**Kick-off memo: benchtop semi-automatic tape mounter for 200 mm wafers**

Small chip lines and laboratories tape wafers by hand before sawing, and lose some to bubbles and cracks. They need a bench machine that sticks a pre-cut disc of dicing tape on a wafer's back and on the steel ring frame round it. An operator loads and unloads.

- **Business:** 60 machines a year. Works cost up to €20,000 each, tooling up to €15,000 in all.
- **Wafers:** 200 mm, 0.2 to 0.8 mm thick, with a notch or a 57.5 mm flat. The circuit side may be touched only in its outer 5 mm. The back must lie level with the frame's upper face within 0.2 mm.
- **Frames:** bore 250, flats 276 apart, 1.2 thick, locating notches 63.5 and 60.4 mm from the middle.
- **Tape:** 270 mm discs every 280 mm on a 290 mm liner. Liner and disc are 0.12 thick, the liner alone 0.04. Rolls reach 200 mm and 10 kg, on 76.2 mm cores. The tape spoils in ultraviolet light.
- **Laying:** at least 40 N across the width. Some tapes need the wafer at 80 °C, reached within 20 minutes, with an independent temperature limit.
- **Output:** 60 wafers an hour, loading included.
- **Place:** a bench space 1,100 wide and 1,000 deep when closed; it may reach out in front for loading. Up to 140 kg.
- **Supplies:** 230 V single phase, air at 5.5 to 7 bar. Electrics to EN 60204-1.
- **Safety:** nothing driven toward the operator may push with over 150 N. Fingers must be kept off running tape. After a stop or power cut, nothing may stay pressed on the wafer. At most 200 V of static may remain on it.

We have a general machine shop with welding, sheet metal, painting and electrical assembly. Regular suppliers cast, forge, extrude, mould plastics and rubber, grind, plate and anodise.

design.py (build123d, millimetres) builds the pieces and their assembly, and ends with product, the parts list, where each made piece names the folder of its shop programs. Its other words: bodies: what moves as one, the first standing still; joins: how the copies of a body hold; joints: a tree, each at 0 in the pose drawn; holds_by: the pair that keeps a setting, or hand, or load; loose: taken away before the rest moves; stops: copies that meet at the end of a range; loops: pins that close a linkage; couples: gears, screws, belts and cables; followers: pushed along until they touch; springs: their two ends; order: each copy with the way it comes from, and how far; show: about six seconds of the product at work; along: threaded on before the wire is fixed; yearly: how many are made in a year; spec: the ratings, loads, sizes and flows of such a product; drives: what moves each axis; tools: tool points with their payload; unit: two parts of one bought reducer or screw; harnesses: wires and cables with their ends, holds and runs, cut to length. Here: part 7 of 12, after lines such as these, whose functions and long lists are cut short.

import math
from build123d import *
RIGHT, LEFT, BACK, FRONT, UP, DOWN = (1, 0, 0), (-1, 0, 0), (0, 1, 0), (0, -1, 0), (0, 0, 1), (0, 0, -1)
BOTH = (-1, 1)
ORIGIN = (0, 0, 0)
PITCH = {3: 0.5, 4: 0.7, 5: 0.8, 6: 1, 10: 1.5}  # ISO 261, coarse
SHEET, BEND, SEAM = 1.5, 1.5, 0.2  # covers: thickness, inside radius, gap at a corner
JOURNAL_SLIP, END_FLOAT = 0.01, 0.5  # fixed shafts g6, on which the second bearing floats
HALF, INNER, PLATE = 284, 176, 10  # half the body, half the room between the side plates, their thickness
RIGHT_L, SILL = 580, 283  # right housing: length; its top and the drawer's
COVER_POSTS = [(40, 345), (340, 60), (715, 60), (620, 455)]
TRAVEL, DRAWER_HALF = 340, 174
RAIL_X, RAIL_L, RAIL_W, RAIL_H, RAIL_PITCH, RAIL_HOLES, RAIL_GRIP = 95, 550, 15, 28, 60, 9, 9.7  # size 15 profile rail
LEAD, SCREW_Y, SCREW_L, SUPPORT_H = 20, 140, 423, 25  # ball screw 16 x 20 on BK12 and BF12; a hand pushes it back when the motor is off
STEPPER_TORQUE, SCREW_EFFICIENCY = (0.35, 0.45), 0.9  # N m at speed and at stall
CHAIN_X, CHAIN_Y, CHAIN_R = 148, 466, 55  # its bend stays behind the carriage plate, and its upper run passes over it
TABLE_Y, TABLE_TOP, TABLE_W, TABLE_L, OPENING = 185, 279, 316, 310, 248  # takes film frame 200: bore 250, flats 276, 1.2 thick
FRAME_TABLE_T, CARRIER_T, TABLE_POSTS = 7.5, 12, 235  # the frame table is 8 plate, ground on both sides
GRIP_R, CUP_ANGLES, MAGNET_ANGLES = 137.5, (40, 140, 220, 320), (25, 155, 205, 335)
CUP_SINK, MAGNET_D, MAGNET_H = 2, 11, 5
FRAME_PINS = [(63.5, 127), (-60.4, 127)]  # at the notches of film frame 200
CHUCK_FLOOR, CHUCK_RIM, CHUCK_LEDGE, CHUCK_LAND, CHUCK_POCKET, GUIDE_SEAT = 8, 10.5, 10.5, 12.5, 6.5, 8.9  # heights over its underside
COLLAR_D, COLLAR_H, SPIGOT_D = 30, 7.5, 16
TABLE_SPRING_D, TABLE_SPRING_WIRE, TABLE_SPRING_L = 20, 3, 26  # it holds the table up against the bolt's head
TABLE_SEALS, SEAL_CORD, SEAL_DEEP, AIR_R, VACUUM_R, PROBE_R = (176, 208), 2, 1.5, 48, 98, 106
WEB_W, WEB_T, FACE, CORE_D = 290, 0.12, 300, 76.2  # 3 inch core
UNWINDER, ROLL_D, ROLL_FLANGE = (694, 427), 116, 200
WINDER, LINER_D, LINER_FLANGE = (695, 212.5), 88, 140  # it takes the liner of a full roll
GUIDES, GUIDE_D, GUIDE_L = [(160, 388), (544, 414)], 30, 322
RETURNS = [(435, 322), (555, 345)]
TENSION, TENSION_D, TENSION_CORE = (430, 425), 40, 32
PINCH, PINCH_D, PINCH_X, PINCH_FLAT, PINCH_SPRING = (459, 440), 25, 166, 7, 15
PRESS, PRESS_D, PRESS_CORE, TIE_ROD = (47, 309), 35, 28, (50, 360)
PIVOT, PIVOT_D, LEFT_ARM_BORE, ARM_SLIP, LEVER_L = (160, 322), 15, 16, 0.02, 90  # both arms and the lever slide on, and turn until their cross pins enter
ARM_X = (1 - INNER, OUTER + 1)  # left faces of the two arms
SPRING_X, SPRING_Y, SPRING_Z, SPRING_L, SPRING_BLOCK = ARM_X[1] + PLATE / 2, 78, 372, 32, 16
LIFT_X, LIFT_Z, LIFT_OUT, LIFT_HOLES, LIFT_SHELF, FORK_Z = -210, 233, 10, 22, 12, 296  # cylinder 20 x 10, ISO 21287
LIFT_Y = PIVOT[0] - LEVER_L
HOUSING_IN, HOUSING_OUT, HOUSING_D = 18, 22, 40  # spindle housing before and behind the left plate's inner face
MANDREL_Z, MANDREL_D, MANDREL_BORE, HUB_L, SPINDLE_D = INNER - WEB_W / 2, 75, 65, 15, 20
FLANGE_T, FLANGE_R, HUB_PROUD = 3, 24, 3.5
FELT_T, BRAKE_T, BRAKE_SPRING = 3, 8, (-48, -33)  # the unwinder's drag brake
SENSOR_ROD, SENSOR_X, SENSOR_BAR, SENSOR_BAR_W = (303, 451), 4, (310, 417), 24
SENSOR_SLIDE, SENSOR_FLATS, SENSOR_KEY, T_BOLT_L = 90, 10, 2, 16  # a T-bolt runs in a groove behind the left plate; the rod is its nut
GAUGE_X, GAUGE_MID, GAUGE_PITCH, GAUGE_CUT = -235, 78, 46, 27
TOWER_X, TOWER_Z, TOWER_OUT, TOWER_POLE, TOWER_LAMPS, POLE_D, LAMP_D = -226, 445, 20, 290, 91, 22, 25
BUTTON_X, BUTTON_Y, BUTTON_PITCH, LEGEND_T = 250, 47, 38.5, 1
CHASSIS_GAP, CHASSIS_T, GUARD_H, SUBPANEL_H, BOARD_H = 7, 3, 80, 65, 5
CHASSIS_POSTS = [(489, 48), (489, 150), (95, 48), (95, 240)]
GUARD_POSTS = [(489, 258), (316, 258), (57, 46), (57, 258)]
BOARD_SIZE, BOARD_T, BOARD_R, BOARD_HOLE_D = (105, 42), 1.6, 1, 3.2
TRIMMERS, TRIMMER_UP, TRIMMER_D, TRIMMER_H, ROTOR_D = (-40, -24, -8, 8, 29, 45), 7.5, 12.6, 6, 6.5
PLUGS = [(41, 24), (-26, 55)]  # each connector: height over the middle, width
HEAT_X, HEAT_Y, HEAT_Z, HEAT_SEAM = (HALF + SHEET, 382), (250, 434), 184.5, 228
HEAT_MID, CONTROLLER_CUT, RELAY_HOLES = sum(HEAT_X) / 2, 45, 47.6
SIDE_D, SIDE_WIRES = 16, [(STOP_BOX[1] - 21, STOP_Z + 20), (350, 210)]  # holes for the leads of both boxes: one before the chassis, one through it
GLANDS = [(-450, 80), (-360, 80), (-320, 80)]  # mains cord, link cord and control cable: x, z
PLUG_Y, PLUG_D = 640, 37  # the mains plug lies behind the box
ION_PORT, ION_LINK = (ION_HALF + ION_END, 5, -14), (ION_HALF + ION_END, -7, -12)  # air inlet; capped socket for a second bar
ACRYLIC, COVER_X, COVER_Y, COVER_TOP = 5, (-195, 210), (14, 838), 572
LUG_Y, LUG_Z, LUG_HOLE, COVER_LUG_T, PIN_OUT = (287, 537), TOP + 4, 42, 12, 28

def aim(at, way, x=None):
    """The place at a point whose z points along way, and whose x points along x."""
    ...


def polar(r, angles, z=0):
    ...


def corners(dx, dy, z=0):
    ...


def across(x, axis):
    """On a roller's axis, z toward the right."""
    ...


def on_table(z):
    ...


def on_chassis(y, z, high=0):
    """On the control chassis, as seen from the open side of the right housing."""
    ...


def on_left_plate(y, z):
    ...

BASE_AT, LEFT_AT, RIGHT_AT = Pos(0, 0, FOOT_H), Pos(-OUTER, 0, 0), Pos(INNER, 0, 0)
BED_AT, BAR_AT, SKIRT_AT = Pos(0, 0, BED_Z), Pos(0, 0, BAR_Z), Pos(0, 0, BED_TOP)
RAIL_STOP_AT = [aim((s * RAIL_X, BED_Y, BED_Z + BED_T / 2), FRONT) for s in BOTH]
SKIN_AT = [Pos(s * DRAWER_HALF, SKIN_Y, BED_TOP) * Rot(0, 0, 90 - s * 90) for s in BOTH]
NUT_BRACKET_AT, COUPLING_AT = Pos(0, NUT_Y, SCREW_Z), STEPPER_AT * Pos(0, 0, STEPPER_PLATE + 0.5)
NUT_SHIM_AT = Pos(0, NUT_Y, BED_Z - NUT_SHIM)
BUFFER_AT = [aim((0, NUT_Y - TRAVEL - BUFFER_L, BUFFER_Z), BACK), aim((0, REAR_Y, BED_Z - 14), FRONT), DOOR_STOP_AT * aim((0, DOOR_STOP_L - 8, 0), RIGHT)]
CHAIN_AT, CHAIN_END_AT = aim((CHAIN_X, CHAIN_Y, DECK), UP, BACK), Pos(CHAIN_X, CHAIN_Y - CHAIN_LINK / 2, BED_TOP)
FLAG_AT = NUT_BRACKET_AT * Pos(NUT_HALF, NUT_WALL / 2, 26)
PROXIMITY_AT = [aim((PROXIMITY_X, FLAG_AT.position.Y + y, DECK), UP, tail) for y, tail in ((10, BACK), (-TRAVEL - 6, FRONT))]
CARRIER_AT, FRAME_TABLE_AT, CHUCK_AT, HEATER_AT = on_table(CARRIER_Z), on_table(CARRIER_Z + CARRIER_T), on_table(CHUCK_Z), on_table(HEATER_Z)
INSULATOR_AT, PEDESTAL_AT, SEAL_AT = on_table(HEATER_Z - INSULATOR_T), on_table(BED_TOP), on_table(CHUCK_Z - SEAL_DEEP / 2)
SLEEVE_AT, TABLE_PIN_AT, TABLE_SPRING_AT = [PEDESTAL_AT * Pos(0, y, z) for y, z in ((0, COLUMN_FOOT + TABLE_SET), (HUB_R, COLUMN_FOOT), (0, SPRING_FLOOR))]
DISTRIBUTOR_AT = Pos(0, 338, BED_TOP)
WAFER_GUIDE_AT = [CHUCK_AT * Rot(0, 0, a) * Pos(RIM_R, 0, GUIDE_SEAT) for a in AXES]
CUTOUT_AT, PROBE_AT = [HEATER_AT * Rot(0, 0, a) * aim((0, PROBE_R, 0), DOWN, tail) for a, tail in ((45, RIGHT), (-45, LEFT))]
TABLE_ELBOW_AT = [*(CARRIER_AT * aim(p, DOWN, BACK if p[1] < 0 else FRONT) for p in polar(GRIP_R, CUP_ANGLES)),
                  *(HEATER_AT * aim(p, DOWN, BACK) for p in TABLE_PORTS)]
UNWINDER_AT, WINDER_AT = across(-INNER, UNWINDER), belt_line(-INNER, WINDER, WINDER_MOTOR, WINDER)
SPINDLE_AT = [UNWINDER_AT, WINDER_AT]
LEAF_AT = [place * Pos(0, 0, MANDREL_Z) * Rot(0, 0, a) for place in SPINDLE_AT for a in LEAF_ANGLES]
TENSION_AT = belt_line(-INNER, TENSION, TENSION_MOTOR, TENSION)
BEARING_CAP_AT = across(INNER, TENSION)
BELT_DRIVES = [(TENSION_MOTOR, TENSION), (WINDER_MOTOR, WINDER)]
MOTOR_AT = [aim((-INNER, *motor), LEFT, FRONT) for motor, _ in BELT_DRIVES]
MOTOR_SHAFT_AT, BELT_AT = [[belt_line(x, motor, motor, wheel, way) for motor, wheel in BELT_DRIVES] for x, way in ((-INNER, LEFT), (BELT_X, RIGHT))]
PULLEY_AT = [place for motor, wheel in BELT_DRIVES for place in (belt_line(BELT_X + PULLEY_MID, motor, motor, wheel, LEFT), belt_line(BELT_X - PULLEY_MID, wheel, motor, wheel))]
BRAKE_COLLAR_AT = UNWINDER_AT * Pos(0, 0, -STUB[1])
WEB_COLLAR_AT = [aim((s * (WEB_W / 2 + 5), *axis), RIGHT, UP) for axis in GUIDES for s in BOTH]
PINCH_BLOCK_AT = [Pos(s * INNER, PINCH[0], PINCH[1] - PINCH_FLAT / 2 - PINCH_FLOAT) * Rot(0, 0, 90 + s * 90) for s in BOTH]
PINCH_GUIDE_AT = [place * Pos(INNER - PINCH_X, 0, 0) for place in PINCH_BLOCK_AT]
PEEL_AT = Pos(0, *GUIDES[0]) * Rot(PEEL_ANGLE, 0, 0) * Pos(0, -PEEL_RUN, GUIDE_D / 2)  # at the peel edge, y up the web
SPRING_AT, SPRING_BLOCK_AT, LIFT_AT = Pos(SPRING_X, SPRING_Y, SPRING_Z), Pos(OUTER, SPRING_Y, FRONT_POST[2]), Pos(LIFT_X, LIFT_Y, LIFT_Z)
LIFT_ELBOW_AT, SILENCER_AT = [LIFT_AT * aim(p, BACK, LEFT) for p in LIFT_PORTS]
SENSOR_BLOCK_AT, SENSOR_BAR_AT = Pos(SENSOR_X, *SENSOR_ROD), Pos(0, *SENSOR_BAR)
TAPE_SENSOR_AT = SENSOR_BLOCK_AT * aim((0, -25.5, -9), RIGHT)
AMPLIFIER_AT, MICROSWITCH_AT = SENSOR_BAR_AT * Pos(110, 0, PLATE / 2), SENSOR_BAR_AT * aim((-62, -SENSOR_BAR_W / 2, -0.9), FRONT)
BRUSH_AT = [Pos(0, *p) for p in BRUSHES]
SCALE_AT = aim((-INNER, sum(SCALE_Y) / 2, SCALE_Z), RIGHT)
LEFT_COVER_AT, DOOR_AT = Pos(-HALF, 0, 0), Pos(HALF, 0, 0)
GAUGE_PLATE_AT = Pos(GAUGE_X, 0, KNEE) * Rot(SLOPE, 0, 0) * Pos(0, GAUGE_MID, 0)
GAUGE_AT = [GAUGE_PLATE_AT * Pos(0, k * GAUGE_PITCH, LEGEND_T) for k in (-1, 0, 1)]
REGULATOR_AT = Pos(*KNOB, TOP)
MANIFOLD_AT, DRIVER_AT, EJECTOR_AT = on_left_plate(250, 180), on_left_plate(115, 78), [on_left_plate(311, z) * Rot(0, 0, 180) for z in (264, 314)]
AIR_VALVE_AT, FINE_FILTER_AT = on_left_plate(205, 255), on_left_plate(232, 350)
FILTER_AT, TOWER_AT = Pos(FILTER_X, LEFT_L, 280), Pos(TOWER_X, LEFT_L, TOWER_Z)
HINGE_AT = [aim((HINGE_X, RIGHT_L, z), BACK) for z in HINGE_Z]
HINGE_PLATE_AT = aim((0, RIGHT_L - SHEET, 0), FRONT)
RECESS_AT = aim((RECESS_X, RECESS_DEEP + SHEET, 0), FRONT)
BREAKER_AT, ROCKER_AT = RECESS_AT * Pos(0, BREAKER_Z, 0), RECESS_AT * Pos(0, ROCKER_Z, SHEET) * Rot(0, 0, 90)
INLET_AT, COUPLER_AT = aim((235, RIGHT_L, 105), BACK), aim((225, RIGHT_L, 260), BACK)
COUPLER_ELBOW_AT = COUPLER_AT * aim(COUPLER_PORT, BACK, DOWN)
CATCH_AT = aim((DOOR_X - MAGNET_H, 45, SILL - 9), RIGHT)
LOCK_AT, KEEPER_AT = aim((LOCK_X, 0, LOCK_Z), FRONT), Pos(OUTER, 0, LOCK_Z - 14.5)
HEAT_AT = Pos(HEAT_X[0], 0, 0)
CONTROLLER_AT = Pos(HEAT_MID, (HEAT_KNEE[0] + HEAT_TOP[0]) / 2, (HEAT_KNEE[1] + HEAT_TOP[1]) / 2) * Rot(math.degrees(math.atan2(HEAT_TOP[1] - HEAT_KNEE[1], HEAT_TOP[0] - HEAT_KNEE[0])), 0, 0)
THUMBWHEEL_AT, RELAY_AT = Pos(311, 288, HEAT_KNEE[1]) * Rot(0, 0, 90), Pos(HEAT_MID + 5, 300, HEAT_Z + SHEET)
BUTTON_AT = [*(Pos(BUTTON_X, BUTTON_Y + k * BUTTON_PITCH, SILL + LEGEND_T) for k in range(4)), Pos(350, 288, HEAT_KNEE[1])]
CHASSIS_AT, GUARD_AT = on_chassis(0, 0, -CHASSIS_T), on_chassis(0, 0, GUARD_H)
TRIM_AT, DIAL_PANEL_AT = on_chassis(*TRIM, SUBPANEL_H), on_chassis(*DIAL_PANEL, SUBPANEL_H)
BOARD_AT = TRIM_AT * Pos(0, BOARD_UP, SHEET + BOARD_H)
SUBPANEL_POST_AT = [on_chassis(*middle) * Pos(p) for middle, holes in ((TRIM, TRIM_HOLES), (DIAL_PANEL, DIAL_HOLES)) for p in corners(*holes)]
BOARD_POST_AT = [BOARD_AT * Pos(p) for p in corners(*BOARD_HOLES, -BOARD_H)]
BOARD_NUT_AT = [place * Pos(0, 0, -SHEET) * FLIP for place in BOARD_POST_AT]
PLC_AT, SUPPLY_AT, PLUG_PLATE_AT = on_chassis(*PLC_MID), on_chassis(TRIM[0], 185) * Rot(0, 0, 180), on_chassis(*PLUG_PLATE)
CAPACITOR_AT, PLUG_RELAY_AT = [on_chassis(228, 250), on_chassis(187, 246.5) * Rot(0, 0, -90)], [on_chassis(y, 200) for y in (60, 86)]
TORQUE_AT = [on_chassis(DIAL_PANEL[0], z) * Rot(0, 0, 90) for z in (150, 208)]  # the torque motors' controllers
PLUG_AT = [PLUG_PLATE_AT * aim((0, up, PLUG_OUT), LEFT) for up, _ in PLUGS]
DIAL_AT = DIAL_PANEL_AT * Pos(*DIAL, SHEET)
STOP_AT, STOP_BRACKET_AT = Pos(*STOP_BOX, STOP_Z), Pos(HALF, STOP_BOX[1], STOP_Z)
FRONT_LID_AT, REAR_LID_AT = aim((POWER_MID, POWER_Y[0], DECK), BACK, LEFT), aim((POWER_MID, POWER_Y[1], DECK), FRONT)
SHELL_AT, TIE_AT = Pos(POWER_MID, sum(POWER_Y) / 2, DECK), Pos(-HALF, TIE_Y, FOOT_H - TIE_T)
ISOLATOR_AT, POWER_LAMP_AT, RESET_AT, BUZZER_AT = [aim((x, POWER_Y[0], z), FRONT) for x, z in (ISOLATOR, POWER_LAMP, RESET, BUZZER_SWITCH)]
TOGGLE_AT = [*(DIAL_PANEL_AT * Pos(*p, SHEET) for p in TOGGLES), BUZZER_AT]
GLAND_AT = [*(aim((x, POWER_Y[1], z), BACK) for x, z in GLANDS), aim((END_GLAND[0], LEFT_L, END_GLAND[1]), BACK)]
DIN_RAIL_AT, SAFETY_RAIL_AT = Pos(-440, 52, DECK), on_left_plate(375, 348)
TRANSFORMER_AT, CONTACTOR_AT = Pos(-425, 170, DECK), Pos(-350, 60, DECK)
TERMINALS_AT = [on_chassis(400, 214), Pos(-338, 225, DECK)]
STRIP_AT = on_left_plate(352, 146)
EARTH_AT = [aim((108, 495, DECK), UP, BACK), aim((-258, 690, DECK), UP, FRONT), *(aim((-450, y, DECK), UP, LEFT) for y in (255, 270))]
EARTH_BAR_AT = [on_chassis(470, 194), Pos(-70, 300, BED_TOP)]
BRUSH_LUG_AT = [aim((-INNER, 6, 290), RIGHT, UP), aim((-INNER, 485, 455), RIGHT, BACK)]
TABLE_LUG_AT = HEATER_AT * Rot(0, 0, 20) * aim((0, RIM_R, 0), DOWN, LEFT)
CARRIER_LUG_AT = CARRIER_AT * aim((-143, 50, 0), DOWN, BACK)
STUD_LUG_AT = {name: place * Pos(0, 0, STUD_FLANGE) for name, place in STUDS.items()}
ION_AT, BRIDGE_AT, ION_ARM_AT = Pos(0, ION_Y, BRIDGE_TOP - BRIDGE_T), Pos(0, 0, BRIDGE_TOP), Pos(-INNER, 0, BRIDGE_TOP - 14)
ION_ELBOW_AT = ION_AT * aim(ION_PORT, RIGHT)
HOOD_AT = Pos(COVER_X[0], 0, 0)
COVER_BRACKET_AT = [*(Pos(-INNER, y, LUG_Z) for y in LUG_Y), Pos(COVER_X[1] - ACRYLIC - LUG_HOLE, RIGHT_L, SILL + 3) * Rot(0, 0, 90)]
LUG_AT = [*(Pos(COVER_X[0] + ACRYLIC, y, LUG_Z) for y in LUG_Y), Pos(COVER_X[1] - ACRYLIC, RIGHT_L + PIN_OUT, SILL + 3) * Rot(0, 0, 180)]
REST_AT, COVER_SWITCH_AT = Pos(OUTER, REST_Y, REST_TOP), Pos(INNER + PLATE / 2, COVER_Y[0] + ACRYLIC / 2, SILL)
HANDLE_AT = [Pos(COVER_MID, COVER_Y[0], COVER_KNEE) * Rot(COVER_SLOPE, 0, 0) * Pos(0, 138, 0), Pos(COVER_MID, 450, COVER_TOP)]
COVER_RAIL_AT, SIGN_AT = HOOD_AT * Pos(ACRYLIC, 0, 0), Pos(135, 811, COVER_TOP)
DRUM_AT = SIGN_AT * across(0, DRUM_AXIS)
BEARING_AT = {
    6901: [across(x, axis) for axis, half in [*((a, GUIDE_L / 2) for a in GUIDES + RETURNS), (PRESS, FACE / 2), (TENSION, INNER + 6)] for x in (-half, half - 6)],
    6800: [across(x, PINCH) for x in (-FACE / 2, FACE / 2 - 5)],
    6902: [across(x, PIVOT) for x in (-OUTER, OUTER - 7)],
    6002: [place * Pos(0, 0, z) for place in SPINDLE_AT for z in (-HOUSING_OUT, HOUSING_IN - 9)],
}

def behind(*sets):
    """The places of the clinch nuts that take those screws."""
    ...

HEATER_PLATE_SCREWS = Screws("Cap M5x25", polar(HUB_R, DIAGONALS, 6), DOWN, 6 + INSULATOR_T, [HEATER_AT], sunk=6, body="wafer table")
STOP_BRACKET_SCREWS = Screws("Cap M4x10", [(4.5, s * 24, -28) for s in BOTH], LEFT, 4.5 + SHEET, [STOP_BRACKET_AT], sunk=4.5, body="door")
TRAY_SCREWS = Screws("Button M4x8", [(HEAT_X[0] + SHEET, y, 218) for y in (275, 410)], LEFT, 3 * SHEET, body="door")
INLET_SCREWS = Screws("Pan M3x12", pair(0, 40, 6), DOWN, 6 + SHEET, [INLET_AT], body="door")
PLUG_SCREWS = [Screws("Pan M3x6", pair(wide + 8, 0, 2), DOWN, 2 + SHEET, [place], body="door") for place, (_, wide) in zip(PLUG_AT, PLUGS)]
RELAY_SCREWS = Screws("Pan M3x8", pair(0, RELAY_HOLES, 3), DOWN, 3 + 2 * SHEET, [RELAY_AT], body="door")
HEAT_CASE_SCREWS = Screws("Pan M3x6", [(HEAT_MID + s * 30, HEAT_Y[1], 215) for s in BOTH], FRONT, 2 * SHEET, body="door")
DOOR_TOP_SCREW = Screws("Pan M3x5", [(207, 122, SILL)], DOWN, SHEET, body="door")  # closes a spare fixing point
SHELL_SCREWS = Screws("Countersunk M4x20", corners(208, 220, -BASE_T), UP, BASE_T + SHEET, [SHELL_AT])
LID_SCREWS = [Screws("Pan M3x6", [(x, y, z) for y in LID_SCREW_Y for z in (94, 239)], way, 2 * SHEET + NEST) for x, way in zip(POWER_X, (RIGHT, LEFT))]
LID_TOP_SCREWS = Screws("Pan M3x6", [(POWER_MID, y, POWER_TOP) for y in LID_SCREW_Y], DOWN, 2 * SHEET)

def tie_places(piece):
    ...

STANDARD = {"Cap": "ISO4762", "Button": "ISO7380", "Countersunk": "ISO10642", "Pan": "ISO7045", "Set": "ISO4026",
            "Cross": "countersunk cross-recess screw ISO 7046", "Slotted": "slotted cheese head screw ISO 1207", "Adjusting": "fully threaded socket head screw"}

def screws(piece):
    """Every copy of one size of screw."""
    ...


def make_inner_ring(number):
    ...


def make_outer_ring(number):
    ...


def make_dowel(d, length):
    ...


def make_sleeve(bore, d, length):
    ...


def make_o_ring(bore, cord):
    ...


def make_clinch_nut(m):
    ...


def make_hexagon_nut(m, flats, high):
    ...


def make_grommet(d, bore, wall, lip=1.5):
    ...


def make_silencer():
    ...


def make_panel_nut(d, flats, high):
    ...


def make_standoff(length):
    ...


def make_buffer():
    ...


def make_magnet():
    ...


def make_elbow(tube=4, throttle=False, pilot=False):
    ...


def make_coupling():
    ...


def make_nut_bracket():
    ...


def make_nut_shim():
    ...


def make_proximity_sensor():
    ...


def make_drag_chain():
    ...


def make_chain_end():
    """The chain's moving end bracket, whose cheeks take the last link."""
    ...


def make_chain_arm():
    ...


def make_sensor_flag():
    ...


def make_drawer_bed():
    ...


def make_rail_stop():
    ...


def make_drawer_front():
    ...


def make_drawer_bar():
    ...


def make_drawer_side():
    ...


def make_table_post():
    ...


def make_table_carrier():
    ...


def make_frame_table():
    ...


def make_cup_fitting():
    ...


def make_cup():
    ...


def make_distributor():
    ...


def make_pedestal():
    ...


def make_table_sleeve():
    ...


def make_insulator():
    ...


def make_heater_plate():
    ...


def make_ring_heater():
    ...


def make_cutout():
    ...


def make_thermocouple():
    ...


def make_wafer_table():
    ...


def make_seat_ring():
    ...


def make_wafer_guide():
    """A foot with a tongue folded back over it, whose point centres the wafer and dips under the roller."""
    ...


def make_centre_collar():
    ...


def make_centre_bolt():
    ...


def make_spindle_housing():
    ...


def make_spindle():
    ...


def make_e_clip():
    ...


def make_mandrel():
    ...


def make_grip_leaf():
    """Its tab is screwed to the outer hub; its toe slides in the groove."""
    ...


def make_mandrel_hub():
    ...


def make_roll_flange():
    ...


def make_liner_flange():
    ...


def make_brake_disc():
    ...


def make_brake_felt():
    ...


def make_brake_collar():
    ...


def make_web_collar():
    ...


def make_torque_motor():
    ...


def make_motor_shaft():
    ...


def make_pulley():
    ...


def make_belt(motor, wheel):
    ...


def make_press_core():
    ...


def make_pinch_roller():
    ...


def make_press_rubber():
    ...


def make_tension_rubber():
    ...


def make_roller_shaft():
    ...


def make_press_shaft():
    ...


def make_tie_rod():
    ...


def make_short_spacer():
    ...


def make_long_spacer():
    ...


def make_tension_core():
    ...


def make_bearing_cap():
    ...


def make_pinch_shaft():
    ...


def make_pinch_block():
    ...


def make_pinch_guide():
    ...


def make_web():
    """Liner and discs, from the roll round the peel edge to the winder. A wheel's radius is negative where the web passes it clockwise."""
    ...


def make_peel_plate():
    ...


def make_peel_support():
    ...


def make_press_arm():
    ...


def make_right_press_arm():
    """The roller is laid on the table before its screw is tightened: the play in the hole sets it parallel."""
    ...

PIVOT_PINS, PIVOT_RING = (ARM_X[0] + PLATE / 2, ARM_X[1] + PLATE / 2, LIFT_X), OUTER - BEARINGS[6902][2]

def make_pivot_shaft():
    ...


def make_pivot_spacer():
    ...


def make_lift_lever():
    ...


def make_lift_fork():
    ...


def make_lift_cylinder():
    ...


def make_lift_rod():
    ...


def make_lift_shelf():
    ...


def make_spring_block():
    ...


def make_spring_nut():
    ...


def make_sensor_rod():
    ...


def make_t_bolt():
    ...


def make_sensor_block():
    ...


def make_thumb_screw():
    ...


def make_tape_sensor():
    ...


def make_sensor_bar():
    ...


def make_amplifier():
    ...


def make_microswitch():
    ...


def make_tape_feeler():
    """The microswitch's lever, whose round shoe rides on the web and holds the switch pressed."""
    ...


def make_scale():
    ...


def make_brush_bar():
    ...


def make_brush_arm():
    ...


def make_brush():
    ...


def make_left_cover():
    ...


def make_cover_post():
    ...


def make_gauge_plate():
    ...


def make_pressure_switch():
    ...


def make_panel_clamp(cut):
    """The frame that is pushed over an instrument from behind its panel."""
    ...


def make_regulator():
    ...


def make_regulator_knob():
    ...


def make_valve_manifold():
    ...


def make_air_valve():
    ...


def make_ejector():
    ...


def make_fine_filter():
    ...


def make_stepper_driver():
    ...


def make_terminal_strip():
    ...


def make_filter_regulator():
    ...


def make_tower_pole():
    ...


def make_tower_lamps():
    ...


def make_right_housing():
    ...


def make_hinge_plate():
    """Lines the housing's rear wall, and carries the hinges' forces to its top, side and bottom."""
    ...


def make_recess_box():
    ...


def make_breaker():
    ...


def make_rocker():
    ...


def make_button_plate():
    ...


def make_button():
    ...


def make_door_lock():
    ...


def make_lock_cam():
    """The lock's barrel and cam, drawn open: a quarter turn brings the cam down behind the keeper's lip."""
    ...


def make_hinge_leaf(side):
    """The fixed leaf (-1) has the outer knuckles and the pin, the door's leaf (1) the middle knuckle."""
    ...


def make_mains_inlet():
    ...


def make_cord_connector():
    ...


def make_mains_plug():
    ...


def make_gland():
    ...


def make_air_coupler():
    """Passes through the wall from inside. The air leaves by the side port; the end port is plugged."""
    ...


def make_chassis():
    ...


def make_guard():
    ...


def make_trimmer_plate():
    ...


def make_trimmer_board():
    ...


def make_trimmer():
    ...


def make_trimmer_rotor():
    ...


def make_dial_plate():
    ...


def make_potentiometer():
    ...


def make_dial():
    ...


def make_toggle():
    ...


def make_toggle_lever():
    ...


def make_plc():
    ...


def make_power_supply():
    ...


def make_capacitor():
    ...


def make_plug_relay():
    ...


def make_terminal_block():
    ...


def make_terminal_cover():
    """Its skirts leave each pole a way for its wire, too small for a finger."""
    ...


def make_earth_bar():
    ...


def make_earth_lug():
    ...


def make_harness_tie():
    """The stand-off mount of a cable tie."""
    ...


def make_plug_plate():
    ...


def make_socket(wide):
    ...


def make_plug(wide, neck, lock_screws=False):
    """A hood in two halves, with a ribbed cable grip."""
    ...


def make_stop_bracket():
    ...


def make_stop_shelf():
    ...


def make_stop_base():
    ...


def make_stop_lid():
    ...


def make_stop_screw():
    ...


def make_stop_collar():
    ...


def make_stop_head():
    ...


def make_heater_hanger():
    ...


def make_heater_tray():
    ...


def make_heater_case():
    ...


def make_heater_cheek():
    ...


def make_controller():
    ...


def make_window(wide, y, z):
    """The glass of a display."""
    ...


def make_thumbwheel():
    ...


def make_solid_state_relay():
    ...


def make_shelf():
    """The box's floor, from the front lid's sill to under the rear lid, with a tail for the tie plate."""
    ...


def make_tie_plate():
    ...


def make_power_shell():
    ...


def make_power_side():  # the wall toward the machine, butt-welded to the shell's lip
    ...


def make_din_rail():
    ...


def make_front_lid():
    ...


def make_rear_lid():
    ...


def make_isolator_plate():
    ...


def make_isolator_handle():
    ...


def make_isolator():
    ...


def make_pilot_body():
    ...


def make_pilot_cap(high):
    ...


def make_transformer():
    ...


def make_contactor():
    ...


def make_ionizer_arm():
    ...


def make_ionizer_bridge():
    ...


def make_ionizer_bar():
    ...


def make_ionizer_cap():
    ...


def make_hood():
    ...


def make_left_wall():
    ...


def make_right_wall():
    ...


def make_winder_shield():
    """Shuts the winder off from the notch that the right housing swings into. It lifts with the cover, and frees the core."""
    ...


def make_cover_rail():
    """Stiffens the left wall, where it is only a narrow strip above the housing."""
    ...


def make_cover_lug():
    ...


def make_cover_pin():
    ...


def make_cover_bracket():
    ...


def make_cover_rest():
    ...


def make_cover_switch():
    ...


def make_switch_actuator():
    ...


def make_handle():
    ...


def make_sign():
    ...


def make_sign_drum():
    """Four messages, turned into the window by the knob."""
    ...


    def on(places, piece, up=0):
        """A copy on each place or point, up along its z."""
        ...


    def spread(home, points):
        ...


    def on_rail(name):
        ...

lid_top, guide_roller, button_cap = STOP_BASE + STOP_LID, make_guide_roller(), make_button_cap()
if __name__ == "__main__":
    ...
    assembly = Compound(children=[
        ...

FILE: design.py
        COUPLING_AT * make_coupling(),  # Coupling-1
        NUT_BRACKET_AT * make_nut_bracket(),  # Nut bracket-1
        NUT_SHIM_AT * make_nut_shim(),  # Nut shim-1
        *on(BUFFER_AT, make_buffer()),  # Buffer
        *on(PROXIMITY_AT, make_proximity_sensor()),  # Proximity sensor
        CHAIN_AT * make_drag_chain(),  # Drag chain-1
        CHAIN_END_AT * make_chain_end(),  # Chain end-1
        CHAIN_END_AT * make_chain_arm(),  # Chain arm-1
        FLAG_AT * make_sensor_flag(),  # Sensor flag-1

        BED_AT * make_drawer_bed(),  # Drawer bed-1
        *on(RAIL_STOP_AT, make_rail_stop()),  # Rail stop
        SKIRT_AT * make_drawer_front(),  # Drawer front-1
        BAR_AT * make_drawer_bar(),  # Drawer bar-1
        *on(SKIN_AT, make_drawer_side()),  # Drawer side
        *on(spread(PEDESTAL_AT, corners(TABLE_POSTS, TABLE_POSTS)), make_table_post()),  # Table post
        CARRIER_AT * make_table_carrier(),  # Table carrier-1
        FRAME_TABLE_AT * make_frame_table(),  # Frame table-1
        *on(spread(FRAME_TABLE_AT, polar(GRIP_R, CUP_ANGLES)), make_cup_fitting(), -CUP_SINK),  # Cup fitting
        *on(spread(FRAME_TABLE_AT, polar(GRIP_R, CUP_ANGLES)), make_cup(), -CUP_SINK),  # Suction cup
        *on(spread(on_table(TABLE_TOP - MAGNET_H - 0.1), polar(GRIP_R, MAGNET_ANGLES)), make_magnet()),  # Pot magnet
        CATCH_AT * make_magnet(),  # Catch magnet-1
        *on(spread(FRAME_TABLE_AT, FRAME_PINS), make_dowel(3, 8), 0.5),  # Frame pin
        *on(TABLE_ELBOW_AT[:4], make_elbow()),  # Elbow
        *on(TABLE_ELBOW_AT[4:], make_elbow()),  # Metal elbow
        ION_ELBOW_AT * make_elbow(throttle=True),  # Throttle elbow-1
        LIFT_ELBOW_AT * make_elbow(throttle=True, pilot=True),  # Lift check valve-1
        DISTRIBUTOR_AT * make_distributor(),  # Vacuum distributor-1
        PEDESTAL_AT * make_pedestal(),  # Pedestal-1
        TABLE_PIN_AT * Pos(0, 0, -12) * make_dowel(6, 20),  # Table pin-1
        TABLE_SPRING_AT * make_sleeve(TABLE_SPRING_D - 2 * TABLE_SPRING_WIRE, TABLE_SPRING_D, TABLE_SPRING_L),  # Table spring-1
        SLEEVE_AT * make_table_sleeve(),  # Table sleeve-1
        INSULATOR_AT * make_insulator(),  # Insulator-1
        HEATER_AT * make_heater_plate(),  # Heater plate-1
        HEATER_AT * make_ring_heater(),  # Ring heater-1
        CUTOUT_AT * make_cutout(),  # Thermal cut-out-1
        PROBE_AT * make_thermocouple(),  # Thermocouple-1
        SEAL_AT * make_o_ring(TABLE_SEALS[0], SEAL_CORD),  # Inner table seal-1
        SEAL_AT * make_o_ring(TABLE_SEALS[1], SEAL_CORD),  # Outer table seal-1
        CHUCK_AT * make_wafer_table(),  # Wafer table-1
        CHUCK_AT * Pos(0, 0, CHUCK_LEDGE) * make_seat_ring(),  # Seat ring-1
        *on(WAFER_GUIDE_AT, make_wafer_guide()),  # Wafer guide
        CHUCK_AT * make_centre_collar(),  # Centre collar-1
        CHUCK_AT * Pos(0, 0, COLLAR_H) * Rot(0, 0, -20) * make_centre_bolt(),  # Centre bolt-1

        *on(SPINDLE_AT, make_spindle_housing()),  # Spindle housing
        *on(SPINDLE_AT, make_spindle()),  # Spindle
        *on(BEARING_AT[6002], make_inner_ring(6002)),  # Inner ring 6002
        *on(BEARING_AT[6002], make_outer_ring(6002)),  # Outer ring 6002
        *on(SPINDLE_AT, make_e_clip(), -HOUSING_OUT - 1.3),  # E-clip
        *on(SPINDLE_AT, make_mandrel(), MANDREL_Z),  # Mandrel
        *on([place * Pos(0, 0, z) for place in SPINDLE_AT for z in (0, WEB_W - HUB_L)], make_mandrel_hub(), MANDREL_Z),  # Mandrel hub
        *on(LEAF_AT, make_grip_leaf()),  # Grip leaf
        UNWINDER_AT * Pos(0, 0, MANDREL_Z - FLANGE_T) * make_roll_flange(),  # Roll flange-1
        WINDER_AT * Pos(0, 0, MANDREL_Z - FLANGE_T) * make_liner_flange(),  # Liner flange-1
        UNWINDER_AT * Pos(0, 0, -HOUSING_OUT - FELT_T) * make_brake_felt(),  # Brake felt-1
        UNWINDER_AT * Pos(0, 0, BRAKE_SPRING[1]) * make_brake_disc(),  # Brake disc-1
        UNWINDER_AT * Pos(0, 0, BRAKE_SPRING[0]) * make_sleeve(11.5, 13.5, BRAKE_SPRING[1] - BRAKE_SPRING[0]),  # Brake spring-1
        BRAKE_COLLAR_AT * Pos(0, 0, 4) * make_brake_collar(),  # Brake collar-1
        MOTOR_AT[0] * make_torque_motor(),  # Torque motor-1
        MOTOR_AT[1] * make_torque_motor(),  # Winder motor-1
        MOTOR_SHAFT_AT[0] * make_motor_shaft(),  # Torque motor shaft-1
        MOTOR_SHAFT_AT[1] * make_motor_shaft(),  # Winder motor shaft-1
        *on(PULLEY_AT, make_pulley()),  # Pulley
        BELT_AT[0] * make_belt(*BELT_DRIVES[0]),  # Tension belt-1
        BELT_AT[1] * make_belt(*BELT_DRIVES[1]),  # Winder belt-1

        *on([across(-GUIDE_L / 2, axis) for axis in GUIDES], guide_roller),  # Guide roller
        *on([across(-GUIDE_L / 2, axis) for axis in RETURNS], guide_roller),  # Return roller
        *on(WEB_COLLAR_AT, make_web_collar()),  # Web collar
        *on([across(-INNER, axis) for axis in GUIDES + RETURNS], make_roller_shaft()),  # Roller shaft
        across(ARM_X[0] + PLATE, PRESS) * make_press_shaft(),  # Press shaft-1
        *on([*(across(-INNER, axis) for axis in GUIDES + RETURNS), across(ARM_X[0] + PLATE, PRESS)], make_short_spacer()),  # Short spacer
        across(FACE / 2 + END_FLOAT, PRESS) * make_long_spacer(),  # Long spacer-1
        BEARING_CAP_AT * make_bearing_cap(),  # Bearing cap-1
        *on(BEARING_AT[6901], make_inner_ring(6901)),  # Inner ring 6901
        *on(BEARING_AT[6901], make_outer_ring(6901)),  # Outer ring 6901
        across(-FACE / 2, PRESS) * make_press_core(),  # Press core-1
        across(-FACE / 2, PRESS) * make_press_rubber(),  # Press rubber-1
        TENSION_AT * make_tension_core(),  # Tension core-1
        across(-FACE / 2, TENSION) * make_tension_rubber(),  # Tension rubber-1
        across(-FACE / 2, PINCH) * make_pinch_roller(),  # Pinch roller-1
        across(0, PINCH) * make_pinch_shaft(),  # Pinch shaft-1
        *on(BEARING_AT[6800], make_inner_ring(6800)),  # Inner ring 6800
        *on(BEARING_AT[6800], make_outer_ring(6800)),  # Outer ring 6800
        *on(PINCH_BLOCK_AT, make_pinch_block()),  # Pinch block
        *on([(s * PINCH_X, *PINCH) for s in BOTH], make_sleeve(6.1, 7.5, PINCH_SPRING), PINCH_FLAT / 2),  # Pinch spring
        *on(PINCH_GUIDE_AT, make_pinch_guide()),  # Pinch guide
        PEEL_AT * make_peel_plate(),  # Peel plate-1
        PEEL_AT * make_peel_support(),  # Peel support-1
        Pos(ARM_X[0], 0, 0) * make_press_arm(),  # Press arm-1
        Pos(ARM_X[1], 0, 0) * make_right_press_arm(),  # Right press arm-1
        across(ARM_X[0] + PLATE, TIE_ROD) * make_tie_rod(),  # Tie rod-1
        across(0, PIVOT) * make_pivot_shaft(),  # Pivot shaft-1
        across(-PIVOT_RING, PIVOT) * make_pivot_spacer(),  # Pivot spacer-1
        *on(BEARING_AT[6902], make_inner_ring(6902)),  # Inner ring 6902
        *on(BEARING_AT[6902], make_outer_ring(6902)),  # Outer ring 6902
        *on([(x, *PIVOT) for x in PIVOT_PINS], make_dowel(4, 24), -12),  # Cross pin
        across(LIFT_X, PIVOT) * make_lift_lever(),  # Lift lever-1
        Pos(LIFT_X, LIFT_Y, FORK_Z) * make_lift_fork(),  # Lift fork-1
        across(LIFT_X - 10, (LIFT_Y, PIVOT[1])) * make_dowel(6, 20),  # Fork pin-1
        LIFT_AT * make_lift_cylinder(),  # Lift cylinder-1
        LIFT_AT * Pos(0, 0, LIFT_OUT) * make_lift_rod(),  # Lift rod-1
        LIFT_AT * make_lift_shelf(),  # Lift shelf-1
        SILENCER_AT * make_silencer(),  # Silencer-1
        SPRING_BLOCK_AT * make_spring_block(),  # Spring block-1
        SPRING_AT * Pos(0, 0, -8) * make_dowel(6, 16),  # Spring pin-1
        SPRING_AT * make_sleeve(8.8, 12, SPRING_L),  # Press spring-1
        SPRING_AT * Pos(0, 0, SPRING_L) * make_spring_nut(),  # Spring nut-1
        SPRING_AT * Pos(0, 0, SPRING_L + 6) * make_hexagon_nut(6, 10, 3.2),  # Spring lock nut-1
        across(-INNER, SENSOR_ROD) * make_sensor_rod(),  # Sensor rod-1
        SENSOR_BLOCK_AT * make_sensor_block(),  # Sensor block-1
        SENSOR_BLOCK_AT * Pos(-18, 0, 6) * make_thumb_screw(),  # Thumb screw-1
        TAPE_SENSOR_AT * make_tape_sensor(),  # Tape sensor-1
        SENSOR_BAR_AT * make_sensor_bar(),  # Sensor bar-1
        AMPLIFIER_AT * make_amplifier(),  # Sensor amplifier-1
        MICROSWITCH_AT * make_microswitch(),  # Tape end switch-1
        MICROSWITCH_AT * make_tape_feeler(),  # Tape feeler-1
        SCALE_AT * make_scale(),  # Scale-1
        on_left_plate(*SENSOR_ROD) * Pos(0, 0, -SENSOR_KEY) * make_t_bolt(),  # T-bolt-1
        BRUSH_AT[0] * make_brush_arm(),  # Brush arm-1
        BRUSH_AT[1] * make_brush_bar(),  # Brush bar-1
        *on(BRUSH_AT, make_brush()),  # Static brush
        across(-WEB_W / 2, UNWINDER) * make_sleeve(CORE_D, ROLL_D, WEB_W),  # Tape roll-1
        across(-WEB_W / 2, WINDER) * make_sleeve(CORE_D, LINER_D, WEB_W),  # Take-up core-1
        Pos() * make_web(),  # Tape web-1

        LEFT_COVER_AT * make_left_cover(),  # Left cover-1
        *on([on_left_plate(*p) for p in COVER_POSTS], make_cover_post()),  # Cover post
        GAUGE_PLATE_AT * make_gauge_plate(),  # Gauge plate-1
        *on(GAUGE_AT, make_pressure_switch()),  # Pressure switch
        *on(GAUGE_AT, make_window(25, (-5, 12), 3.5)),  # Pressure display
        *on(GAUGE_AT, make_panel_clamp(GAUGE_CUT), -LEGEND_T - SHEET),  # Pressure switch clip
        REGULATOR_AT * make_regulator(),  # Regulator-1
        REGULATOR_AT * make_regulator_knob(),  # Regulator knob-1
        MANIFOLD_AT * make_valve_manifold(),  # Valve manifold-1
        *on(EJECTOR_AT, make_ejector()),  # Ejector
        AIR_VALVE_AT * make_air_valve(),  # Clean air valve-1
        DRIVER_AT * make_stepper_driver(),  # Stepper driver-1
        FILTER_AT * make_filter_regulator(),  # Filter regulator-1
        FINE_FILTER_AT * make_fine_filter(),  # Fine filter-1
        TOWER_AT * make_tower_pole(),  # Tower pole-1

        TOWER_AT * Pos(0, TOWER_OUT, TOWER_POLE) * make_tower_lamps(),  # Tower lamps-1

        DOOR_AT * make_right_housing(),  # Right housing-1
        *on(HINGE_AT, make_hinge_leaf(-1)),  # Fixed leaf
        *on(HINGE_AT, make_hinge_leaf(1)),  # Door leaf
        *on(behind(STOP_BRACKET_SCREWS, TRAY_SCREWS, SHELL_SCREWS), make_clinch_nut(4)),  # Clinch nut
        *on(behind(INLET_SCREWS, *PLUG_SCREWS, RELAY_SCREWS, HEAT_CASE_SCREWS, *LID_SCREWS, LID_TOP_SCREWS) + BOARD_NUT_AT + behind(DOOR_TOP_SCREW), make_clinch_nut(3)),  # Small clinch nut
        across(HALF, SIDE_WIRES[0]) * make_grommet(SIDE_D, 12, SHEET),  # Stop grommet-1
        across(HALF + 2 * SHEET, SIDE_WIRES[1]) * make_grommet(SIDE_D, 12, 3 * SHEET),  # Box grommet-1
        RECESS_AT * make_recess_box(),  # Recess box-1
        LOCK_AT * make_door_lock(),  # Door lock-1
        LOCK_AT * make_lock_cam(),  # Lock cam-1
        HINGE_PLATE_AT * make_hinge_plate(),  # Hinge plate-1
        BREAKER_AT * make_breaker(),  # Breaker-1
        ROCKER_AT * make_rocker(),  # Rocker switch-1
        Pos(BUTTON_X, 0, SILL) * make_button_plate(),  # Button plate-1
        *on(BUTTON_AT, make_button()),  # Push button
        BUTTON_AT[0] * button_cap,  # Red lens-1
        *on([BUTTON_AT[k] for k in (1, 2, 4)], button_cap),  # Green lens
        BUTTON_AT[3] * button_cap,  # Amber lens-1
        *on([*(place * Pos(0, 0, -LEGEND_T) for place in BUTTON_AT[:4]), BUTTON_AT[4], LOCK_AT], make_panel_nut(16, 19, 3), -SHEET),  # Button nut
        INLET_AT * make_mains_inlet(),  # Mains inlet-1
        INLET_AT * make_cord_connector(),  # Cord connector-1
        COUPLER_AT * make_air_coupler(),  # Air coupler-1
        COUPLER_ELBOW_AT * make_elbow(6),  # Coupler elbow-1
        COUPLER_AT * Pos(0, 0, 4) * make_panel_nut(12, 17, 4),  # Coupler nut-1
        *on([on_chassis(*p) for p in CHASSIS_POSTS], make_sleeve(4, 8, CHASSIS_GAP), -CHASSIS_T - CHASSIS_GAP),  # Weld standoff
        CHASSIS_AT * make_chassis(),  # Chassis-1
        *on([on_chassis(*p) for p in GUARD_POSTS], make_standoff(GUARD_H)),  # Guard standoff
        GUARD_AT * make_guard(),  # Guard-1
        *on(SUBPANEL_POST_AT, make_standoff(SUBPANEL_H)),  # Panel standoff
        TRIM_AT * make_trimmer_plate(),  # Trimmer plate-1
        *on(BOARD_POST_AT, make_standoff(BOARD_H)),  # Board standoff
        BOARD_AT * make_trimmer_board(),  # Trimmer board-1
        *on(spread(BOARD_AT, [(x, TRIMMER_UP) for x in TRIMMERS]), make_trimmer(), BOARD_T),  # Trimmer
        *on(spread(BOARD_AT, [(x, TRIMMER_UP) for x in TRIMMERS]), make_trimmer_rotor(), BOARD_T + TRIMMER_H),  # Trimmer rotor
        DIAL_PANEL_AT * make_dial_plate(),  # Dial plate-1
        DIAL_AT * Pos(0, 0, -SHEET) * make_potentiometer(),  # Potentiometer-1
        DIAL_AT * Pos(0, 0, 2) * make_panel_nut(10, 13, 2),  # Dial nut-1
        DIAL_AT * make_dial(),  # Tension dial-1
        *on(TOGGLE_AT, make_toggle()),  # Toggle switch
        *on(TOGGLE_AT, make_toggle_lever()),  # Toggle lever
        *on(TOGGLE_AT, make_panel_nut(6, 8, 2), 2),  # Toggle nut
        PLC_AT * make_plc(),  # Controller-1
        SUPPLY_AT * make_power_supply(),  # Power supply-1
        *on(CAPACITOR_AT, make_capacitor()),  # Motor capacitor
        *on(PLUG_RELAY_AT, make_plug_relay()),  # Relay
        *on(TORQUE_AT, make_solid_state_relay()),  # Torque controller
        *on(TERMINALS_AT, make_terminal_block()),  # Terminal block
        TERMINALS_AT[0] * make_terminal_cover(),  # Terminal cover-1
        *on(EARTH_BAR_AT, make_earth_bar()),  # Earth bar
        STRIP_AT * make_terminal_strip(),  # Terminal strip-1
        *on([*EARTH_AT, *STUD_LUG_AT.values(), *BRUSH_LUG_AT, TABLE_LUG_AT, CARRIER_LUG_AT], make_earth_lug()),  # Earth lug
        *on(tie_places("Cable tie"), make_harness_tie()),  # Cable tie
        on_chassis(*SIDE_WIRES[1]) * make_grommet(SIDE_D, 12, CHASSIS_T, 1),  # Chassis grommet-1
        PLUG_PLATE_AT * make_plug_plate(),  # Plug plate-1
        PLUG_AT[0] * make_socket(PLUGS[0][1]),  # Motor socket-1
        PLUG_AT[1] * make_socket(PLUGS[1][1]),  # Signal socket-1
        PLUG_AT[0] * make_plug(PLUGS[0][1], 28),  # Motor connector-1
        PLUG_AT[1] * make_plug(PLUGS[1][1], 48, lock_screws=True),  # Signal connector-1

        STOP_BRACKET_AT * make_stop_bracket(),  # Stop bracket-1
        STOP_BRACKET_AT * make_stop_shelf(),  # Stop shelf-1
        STOP_AT * make_stop_base(),  # Stop base-1
        STOP_AT * make_stop_lid(),  # Stop lid-1
        *on(spread(STOP_AT, corners(48, 54)), make_stop_screw(), lid_top - 2.5),  # Stop lid screw
        STOP_AT * Pos(0, 0, lid_top) * make_stop_collar(),  # Stop collar-1
        STOP_AT * Pos(0, 0, lid_top) * make_stop_head(),  # Stop head-1
        HEAT_AT * make_heater_hanger(),  # Heater hanger-1
        HEAT_AT * make_heater_tray(),  # Heater tray-1
        HEAT_AT * make_heater_case(),  # Heater case-1
        *on([(HEAT_X[0], 0, 0), (HEAT_X[1] - SHEET, 0, 0)], make_heater_cheek()),  # Heater cheek
        CONTROLLER_AT * make_controller(),  # Temperature controller-1
        CONTROLLER_AT * make_window(40, (-8, 20), 3.4),  # Temperature display-1
        CONTROLLER_AT * Pos(0, 0, -SHEET) * make_panel_clamp(CONTROLLER_CUT),  # Temperature controller clip-1
        THUMBWHEEL_AT * make_thumbwheel(),  # Thumbwheel switch-1
        RELAY_AT * make_solid_state_relay(),  # Solid state relay-1

        BASE_AT * make_shelf(),  # Shelf-1
        TIE_AT * make_tie_plate(),  # Tie plate-1
        SHELL_AT * make_power_shell(),  # Power shell-1
        SHELL_AT * make_power_side(),  # Power side-1
        FRONT_LID_AT * make_front_lid(),  # Front lid-1
        REAR_LID_AT * make_rear_lid(),  # Rear lid-1
        ISOLATOR_AT * make_isolator(),  # Isolator-1
        ISOLATOR_AT * make_isolator_plate(),  # Isolator plate-1
        ISOLATOR_AT * make_isolator_handle(),  # Isolator handle-1
        POWER_LAMP_AT * make_pilot_body(),  # Power lamp-1
        POWER_LAMP_AT * make_pilot_cap(17),  # Power lamp lens-1
        RESET_AT * make_pilot_body(),  # Reset button-1
        RESET_AT * make_pilot_cap(13),  # Reset cap-1
        *on([POWER_LAMP_AT, RESET_AT], make_panel_nut(22, 27, 5), -SHEET),  # Pilot nut
        *on(GLAND_AT, make_gland()),  # Gland
        *on(GLAND_AT[:3], make_panel_nut(16, 22, 5), -SHEET),  # Gland nut
        aim((GLANDS[0][0], PLUG_Y, PLUG_D / 2), BACK) * make_mains_plug(),  # Mains plug-1
        TRANSFORMER_AT * make_transformer(),  # Transformer-1
        CONTACTOR_AT * make_contactor(),  # Contactor-1
        *on([DIN_RAIL_AT, SAFETY_RAIL_AT], make_din_rail()),  # DIN rail
        *on_rail("End stop"),  # End stop
        *on_rail("Earth terminal"),  # Earth terminal
        *on_rail("Fuse terminal"),  # Fuse terminal
        *on_rail("Control supply"),  # Control supply
        *on_rail("Secondary breaker"),  # Secondary breaker
        *on_rail("Safety relay"),  # Safety relay

        ION_ARM_AT * make_ionizer_arm(),  # Ionizer arm-1
        BRIDGE_AT * make_ionizer_bridge(),  # Ionizer bridge-1
        ION_AT * make_ionizer_bar(),  # Ionizer bar-1
        ION_AT * aim(ION_LINK, RIGHT) * make_ionizer_cap(),  # Ionizer cap-1
        *on(COVER_BRACKET_AT, make_cover_bracket()),  # Cover bracket
        *on([place * Pos(PIN_OUT, 0, -14) for place in COVER_BRACKET_AT], make_cover_pin()),  # Cover pin
        REST_AT * make_cover_rest(),  # Cover rest-1
        COVER_SWITCH_AT * make_cover_switch(),  # Cover switch-1
        COVER_SWITCH_AT * make_switch_actuator(),  # Switch actuator-1
        HOOD_AT * make_hood(),  # Hood-1
        HOOD_AT * make_left_wall(),  # Left wall-1
        Pos(COVER_X[1] - ACRYLIC, 0, 0) * make_right_wall(),  # Right wall-1
        Pos() * make_winder_shield(),  # Winder shield-1
        COVER_RAIL_AT * make_cover_rail(),  # Cover rail-1
        *on(LUG_AT, make_cover_lug()),  # Cover lug
        *on(HANDLE_AT, make_handle()),  # Handle
        SIGN_AT * make_sign(),  # Status sign-1
        DRUM_AT * make_sign_drum(),  # Status drum-1

        *screws("Adjusting screw M6x45"),  # Adjusting screw M6x45
        *screws("Button screw M4x8"),  # Button screw M4x8
        *screws("Button screw M4x10"),  # Button screw M4x10
        *screws("Button screw M4x12"),  # Button screw M4x12
        *screws("Cap screw M3x6"),  # Cap screw M3x6
        *screws("Cap screw M3x8"),  # Cap screw M3x8
        *screws("Cap screw M3x16"),  # Cap screw M3x16
        *screws("Cap screw M3x25"),  # Cap screw M3x25
        *screws("Cap screw M4x8"),  # Cap screw M4x8
        *screws("Cap screw M4x10"),  # Cap screw M4x10
        *screws("Cap screw M4x12"),  # Cap screw M4x12
        *screws("Cap screw M4x16"),  # Cap screw M4x16
        *screws("Cap screw M4x20"),  # Cap screw M4x20
        *screws("Cap screw M4x25"),  # Cap screw M4x25
        *screws("Cap screw M5x12"),  # Cap screw M5x12
        *screws("Cap screw M5x16"),  # Cap screw M5x16
        *screws("Cap screw M5x20"),  # Cap screw M5x20
        *screws("Cap screw M5x25"),  # Cap screw M5x25
        *screws("Cap screw M6x16"),  # Cap screw M6x16
        *screws("Cap screw M6x40"),  # Cap screw M6x40
        *screws("Countersunk screw M4x20"),  # Countersunk screw M4x20
        *screws("Countersunk screw M5x20"),  # Countersunk screw M5x20
        *screws("Cross screw M4x30"),  # Cross screw M4x30
        *screws("Pan screw M3x5"),  # Pan screw M3x5
        *screws("Pan screw M3x6"),  # Pan screw M3x6
        *screws("Pan screw M3x8"),  # Pan screw M3x8
        *screws("Pan screw M3x12"),  # Pan screw M3x12
        *screws("Pan screw M4x8"),  # Pan screw M4x8
        *screws("Set screw M4x6"),  # Set screw M4x6
        *screws("Slotted screw M3x5"),  # Slotted screw M3x5
    ])


# ---- The pieces
ALLOY, STEEL, STAINLESS, SHAFTING = "aluminium 6061-T6", "steel DC01", "stainless steel 304", "stainless steel 303"
BLACK, BRIGHT, POLISHED, IVORY, AMBER = "black anodised", "aluminium", "stainless steel", "#eceae4 paint", "#c42c04 clear"
PLASTIC, GREY_PLASTIC, RUBBER, ZINC = "black plastic", "light grey plastic", "black rubber", "yellow zinc steel"


def made(material, finish, *names, **more):
    return {name: {"folder": name.lower().replace(" ", "_"), "material": material, "finish": finish, **more} for name in names}


def unit(bought, material, finish, grams, *threads, **more):
    return {"bought": bought, "material": material, "finish": finish, "grams": grams, **({"threads": sum(threads, [])} if threads else {}), **more}


def tapped(spots, way, d, length, pitch=0, male=False):
    return [{"male": male, "d": d, "pitch": pitch or PITCH[d], "from": list(p), "to": list(Vector(p) + Vector(way) * length)} for p in spots]


def stud(d, length, pitch=0, way=DOWN):
    return tapped([ORIGIN], way, d, length, pitch, True)


def nut(d, pitch, high, material="brass", finish="nickel", grams=4):
    return unit(f"panel nut M{d} x {pitch}", material, finish, grams, tapped([ORIGIN], DOWN, d, high, pitch))


def standoff(length):
    return unit(f"hexagon standoff M3 x {length} with a stud", "brass", "nickel", round(0.2 * length, 1),
                stud(3, 6), tapped([(0, 0, length)], DOWN, 3, min(length - 1, 8)))


def coil(outer, wire, free, grams):
    return unit(f"compression spring {outer} x {wire}, free length {free}", "spring steel", "bright steel", grams)


def screw_piece(s):
    bought = f"{STANDARD[s.head]} M{s.m}x{s.length}"
    finish = "blackened steel" if s.piece == HEATER_PLATE_SCREWS.piece else POLISHED
    return {"bought": bought, "finish": finish} if bought.startswith("ISO") else unit(bought, STAINLESS, POLISHED, round(s.m ** 2 * (s.length + s.m) / 160, 1), stud(s.m, s.length))


RAIL_UNIT, SCREW_UNIT = f"profile rail and carriage 15, standard, {RAIL_L} long, 11.4 kN", f"ball screw and nut 16 x {LEAD}, thread {SCREW_L} long, 10.8 kN"
FIXED_UNIT, FREE_UNIT = "fixed screw support BK12 with two angular contact bearings", "free screw support BF12 with one deep groove bearing"
STEPPER_UNIT, MOTOR_UNIT = f"stepper motor NEMA 23 with encoder, 56 long, 2 A, {STEPPER_TORQUE[1]} N m", "geared torque motor 70 mm, 100 V 6 W, 5:1, 0.33 N m"
WINDER_UNIT = "geared torque motor 70 mm, 100 V 6 W, 30:1, 2 N m"
LIFT_UNIT, CUP_UNIT = "compact air cylinder 20 x 10, inside thread M6", "flat suction cup 10 mm on an M5 stem, nitrile"
CHAIN_UNIT, FEELER_UNIT = f"drag chain 15 x 30 inside, R {CHAIN_R}, travel {TRAVEL}", "microswitch with lever and round shoe, 28 x 16, 0.1 N"
DIAL_UNIT, TOGGLE_UNIT = "ten-turn potentiometer 10 kohm with a braked counting dial", "miniature toggle switch, three changeover poles, 250 V 3 A"
GAUGE_UNIT, REGULATOR_UNIT = "digital pressure switch 31 x 31, 24 V; two read 0 to -100 kPa, one 0 to 2 kPa", "precision air regulator with bracket, 0 to 5 kPa"
TOWER_UNIT, HINGE_UNIT = f"signal tower {LAMP_D} mm, three lamps and sounder, 24 V 2 W, on a pole", "butt hinge 50 x 50 x 3, stainless"
BUTTON_UNIT, STOP_UNIT = "lit push button 16 mm, square, 24 V", "emergency stop station, mushroom 40, two NC contacts"
CONTROLLER_UNIT, ISOLATOR_UNIT = "temperature controller 48 x 48, 60 deep, 100 V, type K input, 12 V output, five event inputs, signal contact", "isolator breaker 2-pole 10 A with rotary door handle"
LAMP_UNIT, RESET_UNIT = "pilot lamp 22 mm, green, 24 V 1 W", "push button 22 mm, white, one NO contact"
TRIMMER_UNIT = "cermet trimmer 13 mm, 10 kohm"
LOCK_UNIT = "cam lock 16 mm, quarter turn, with two keys"
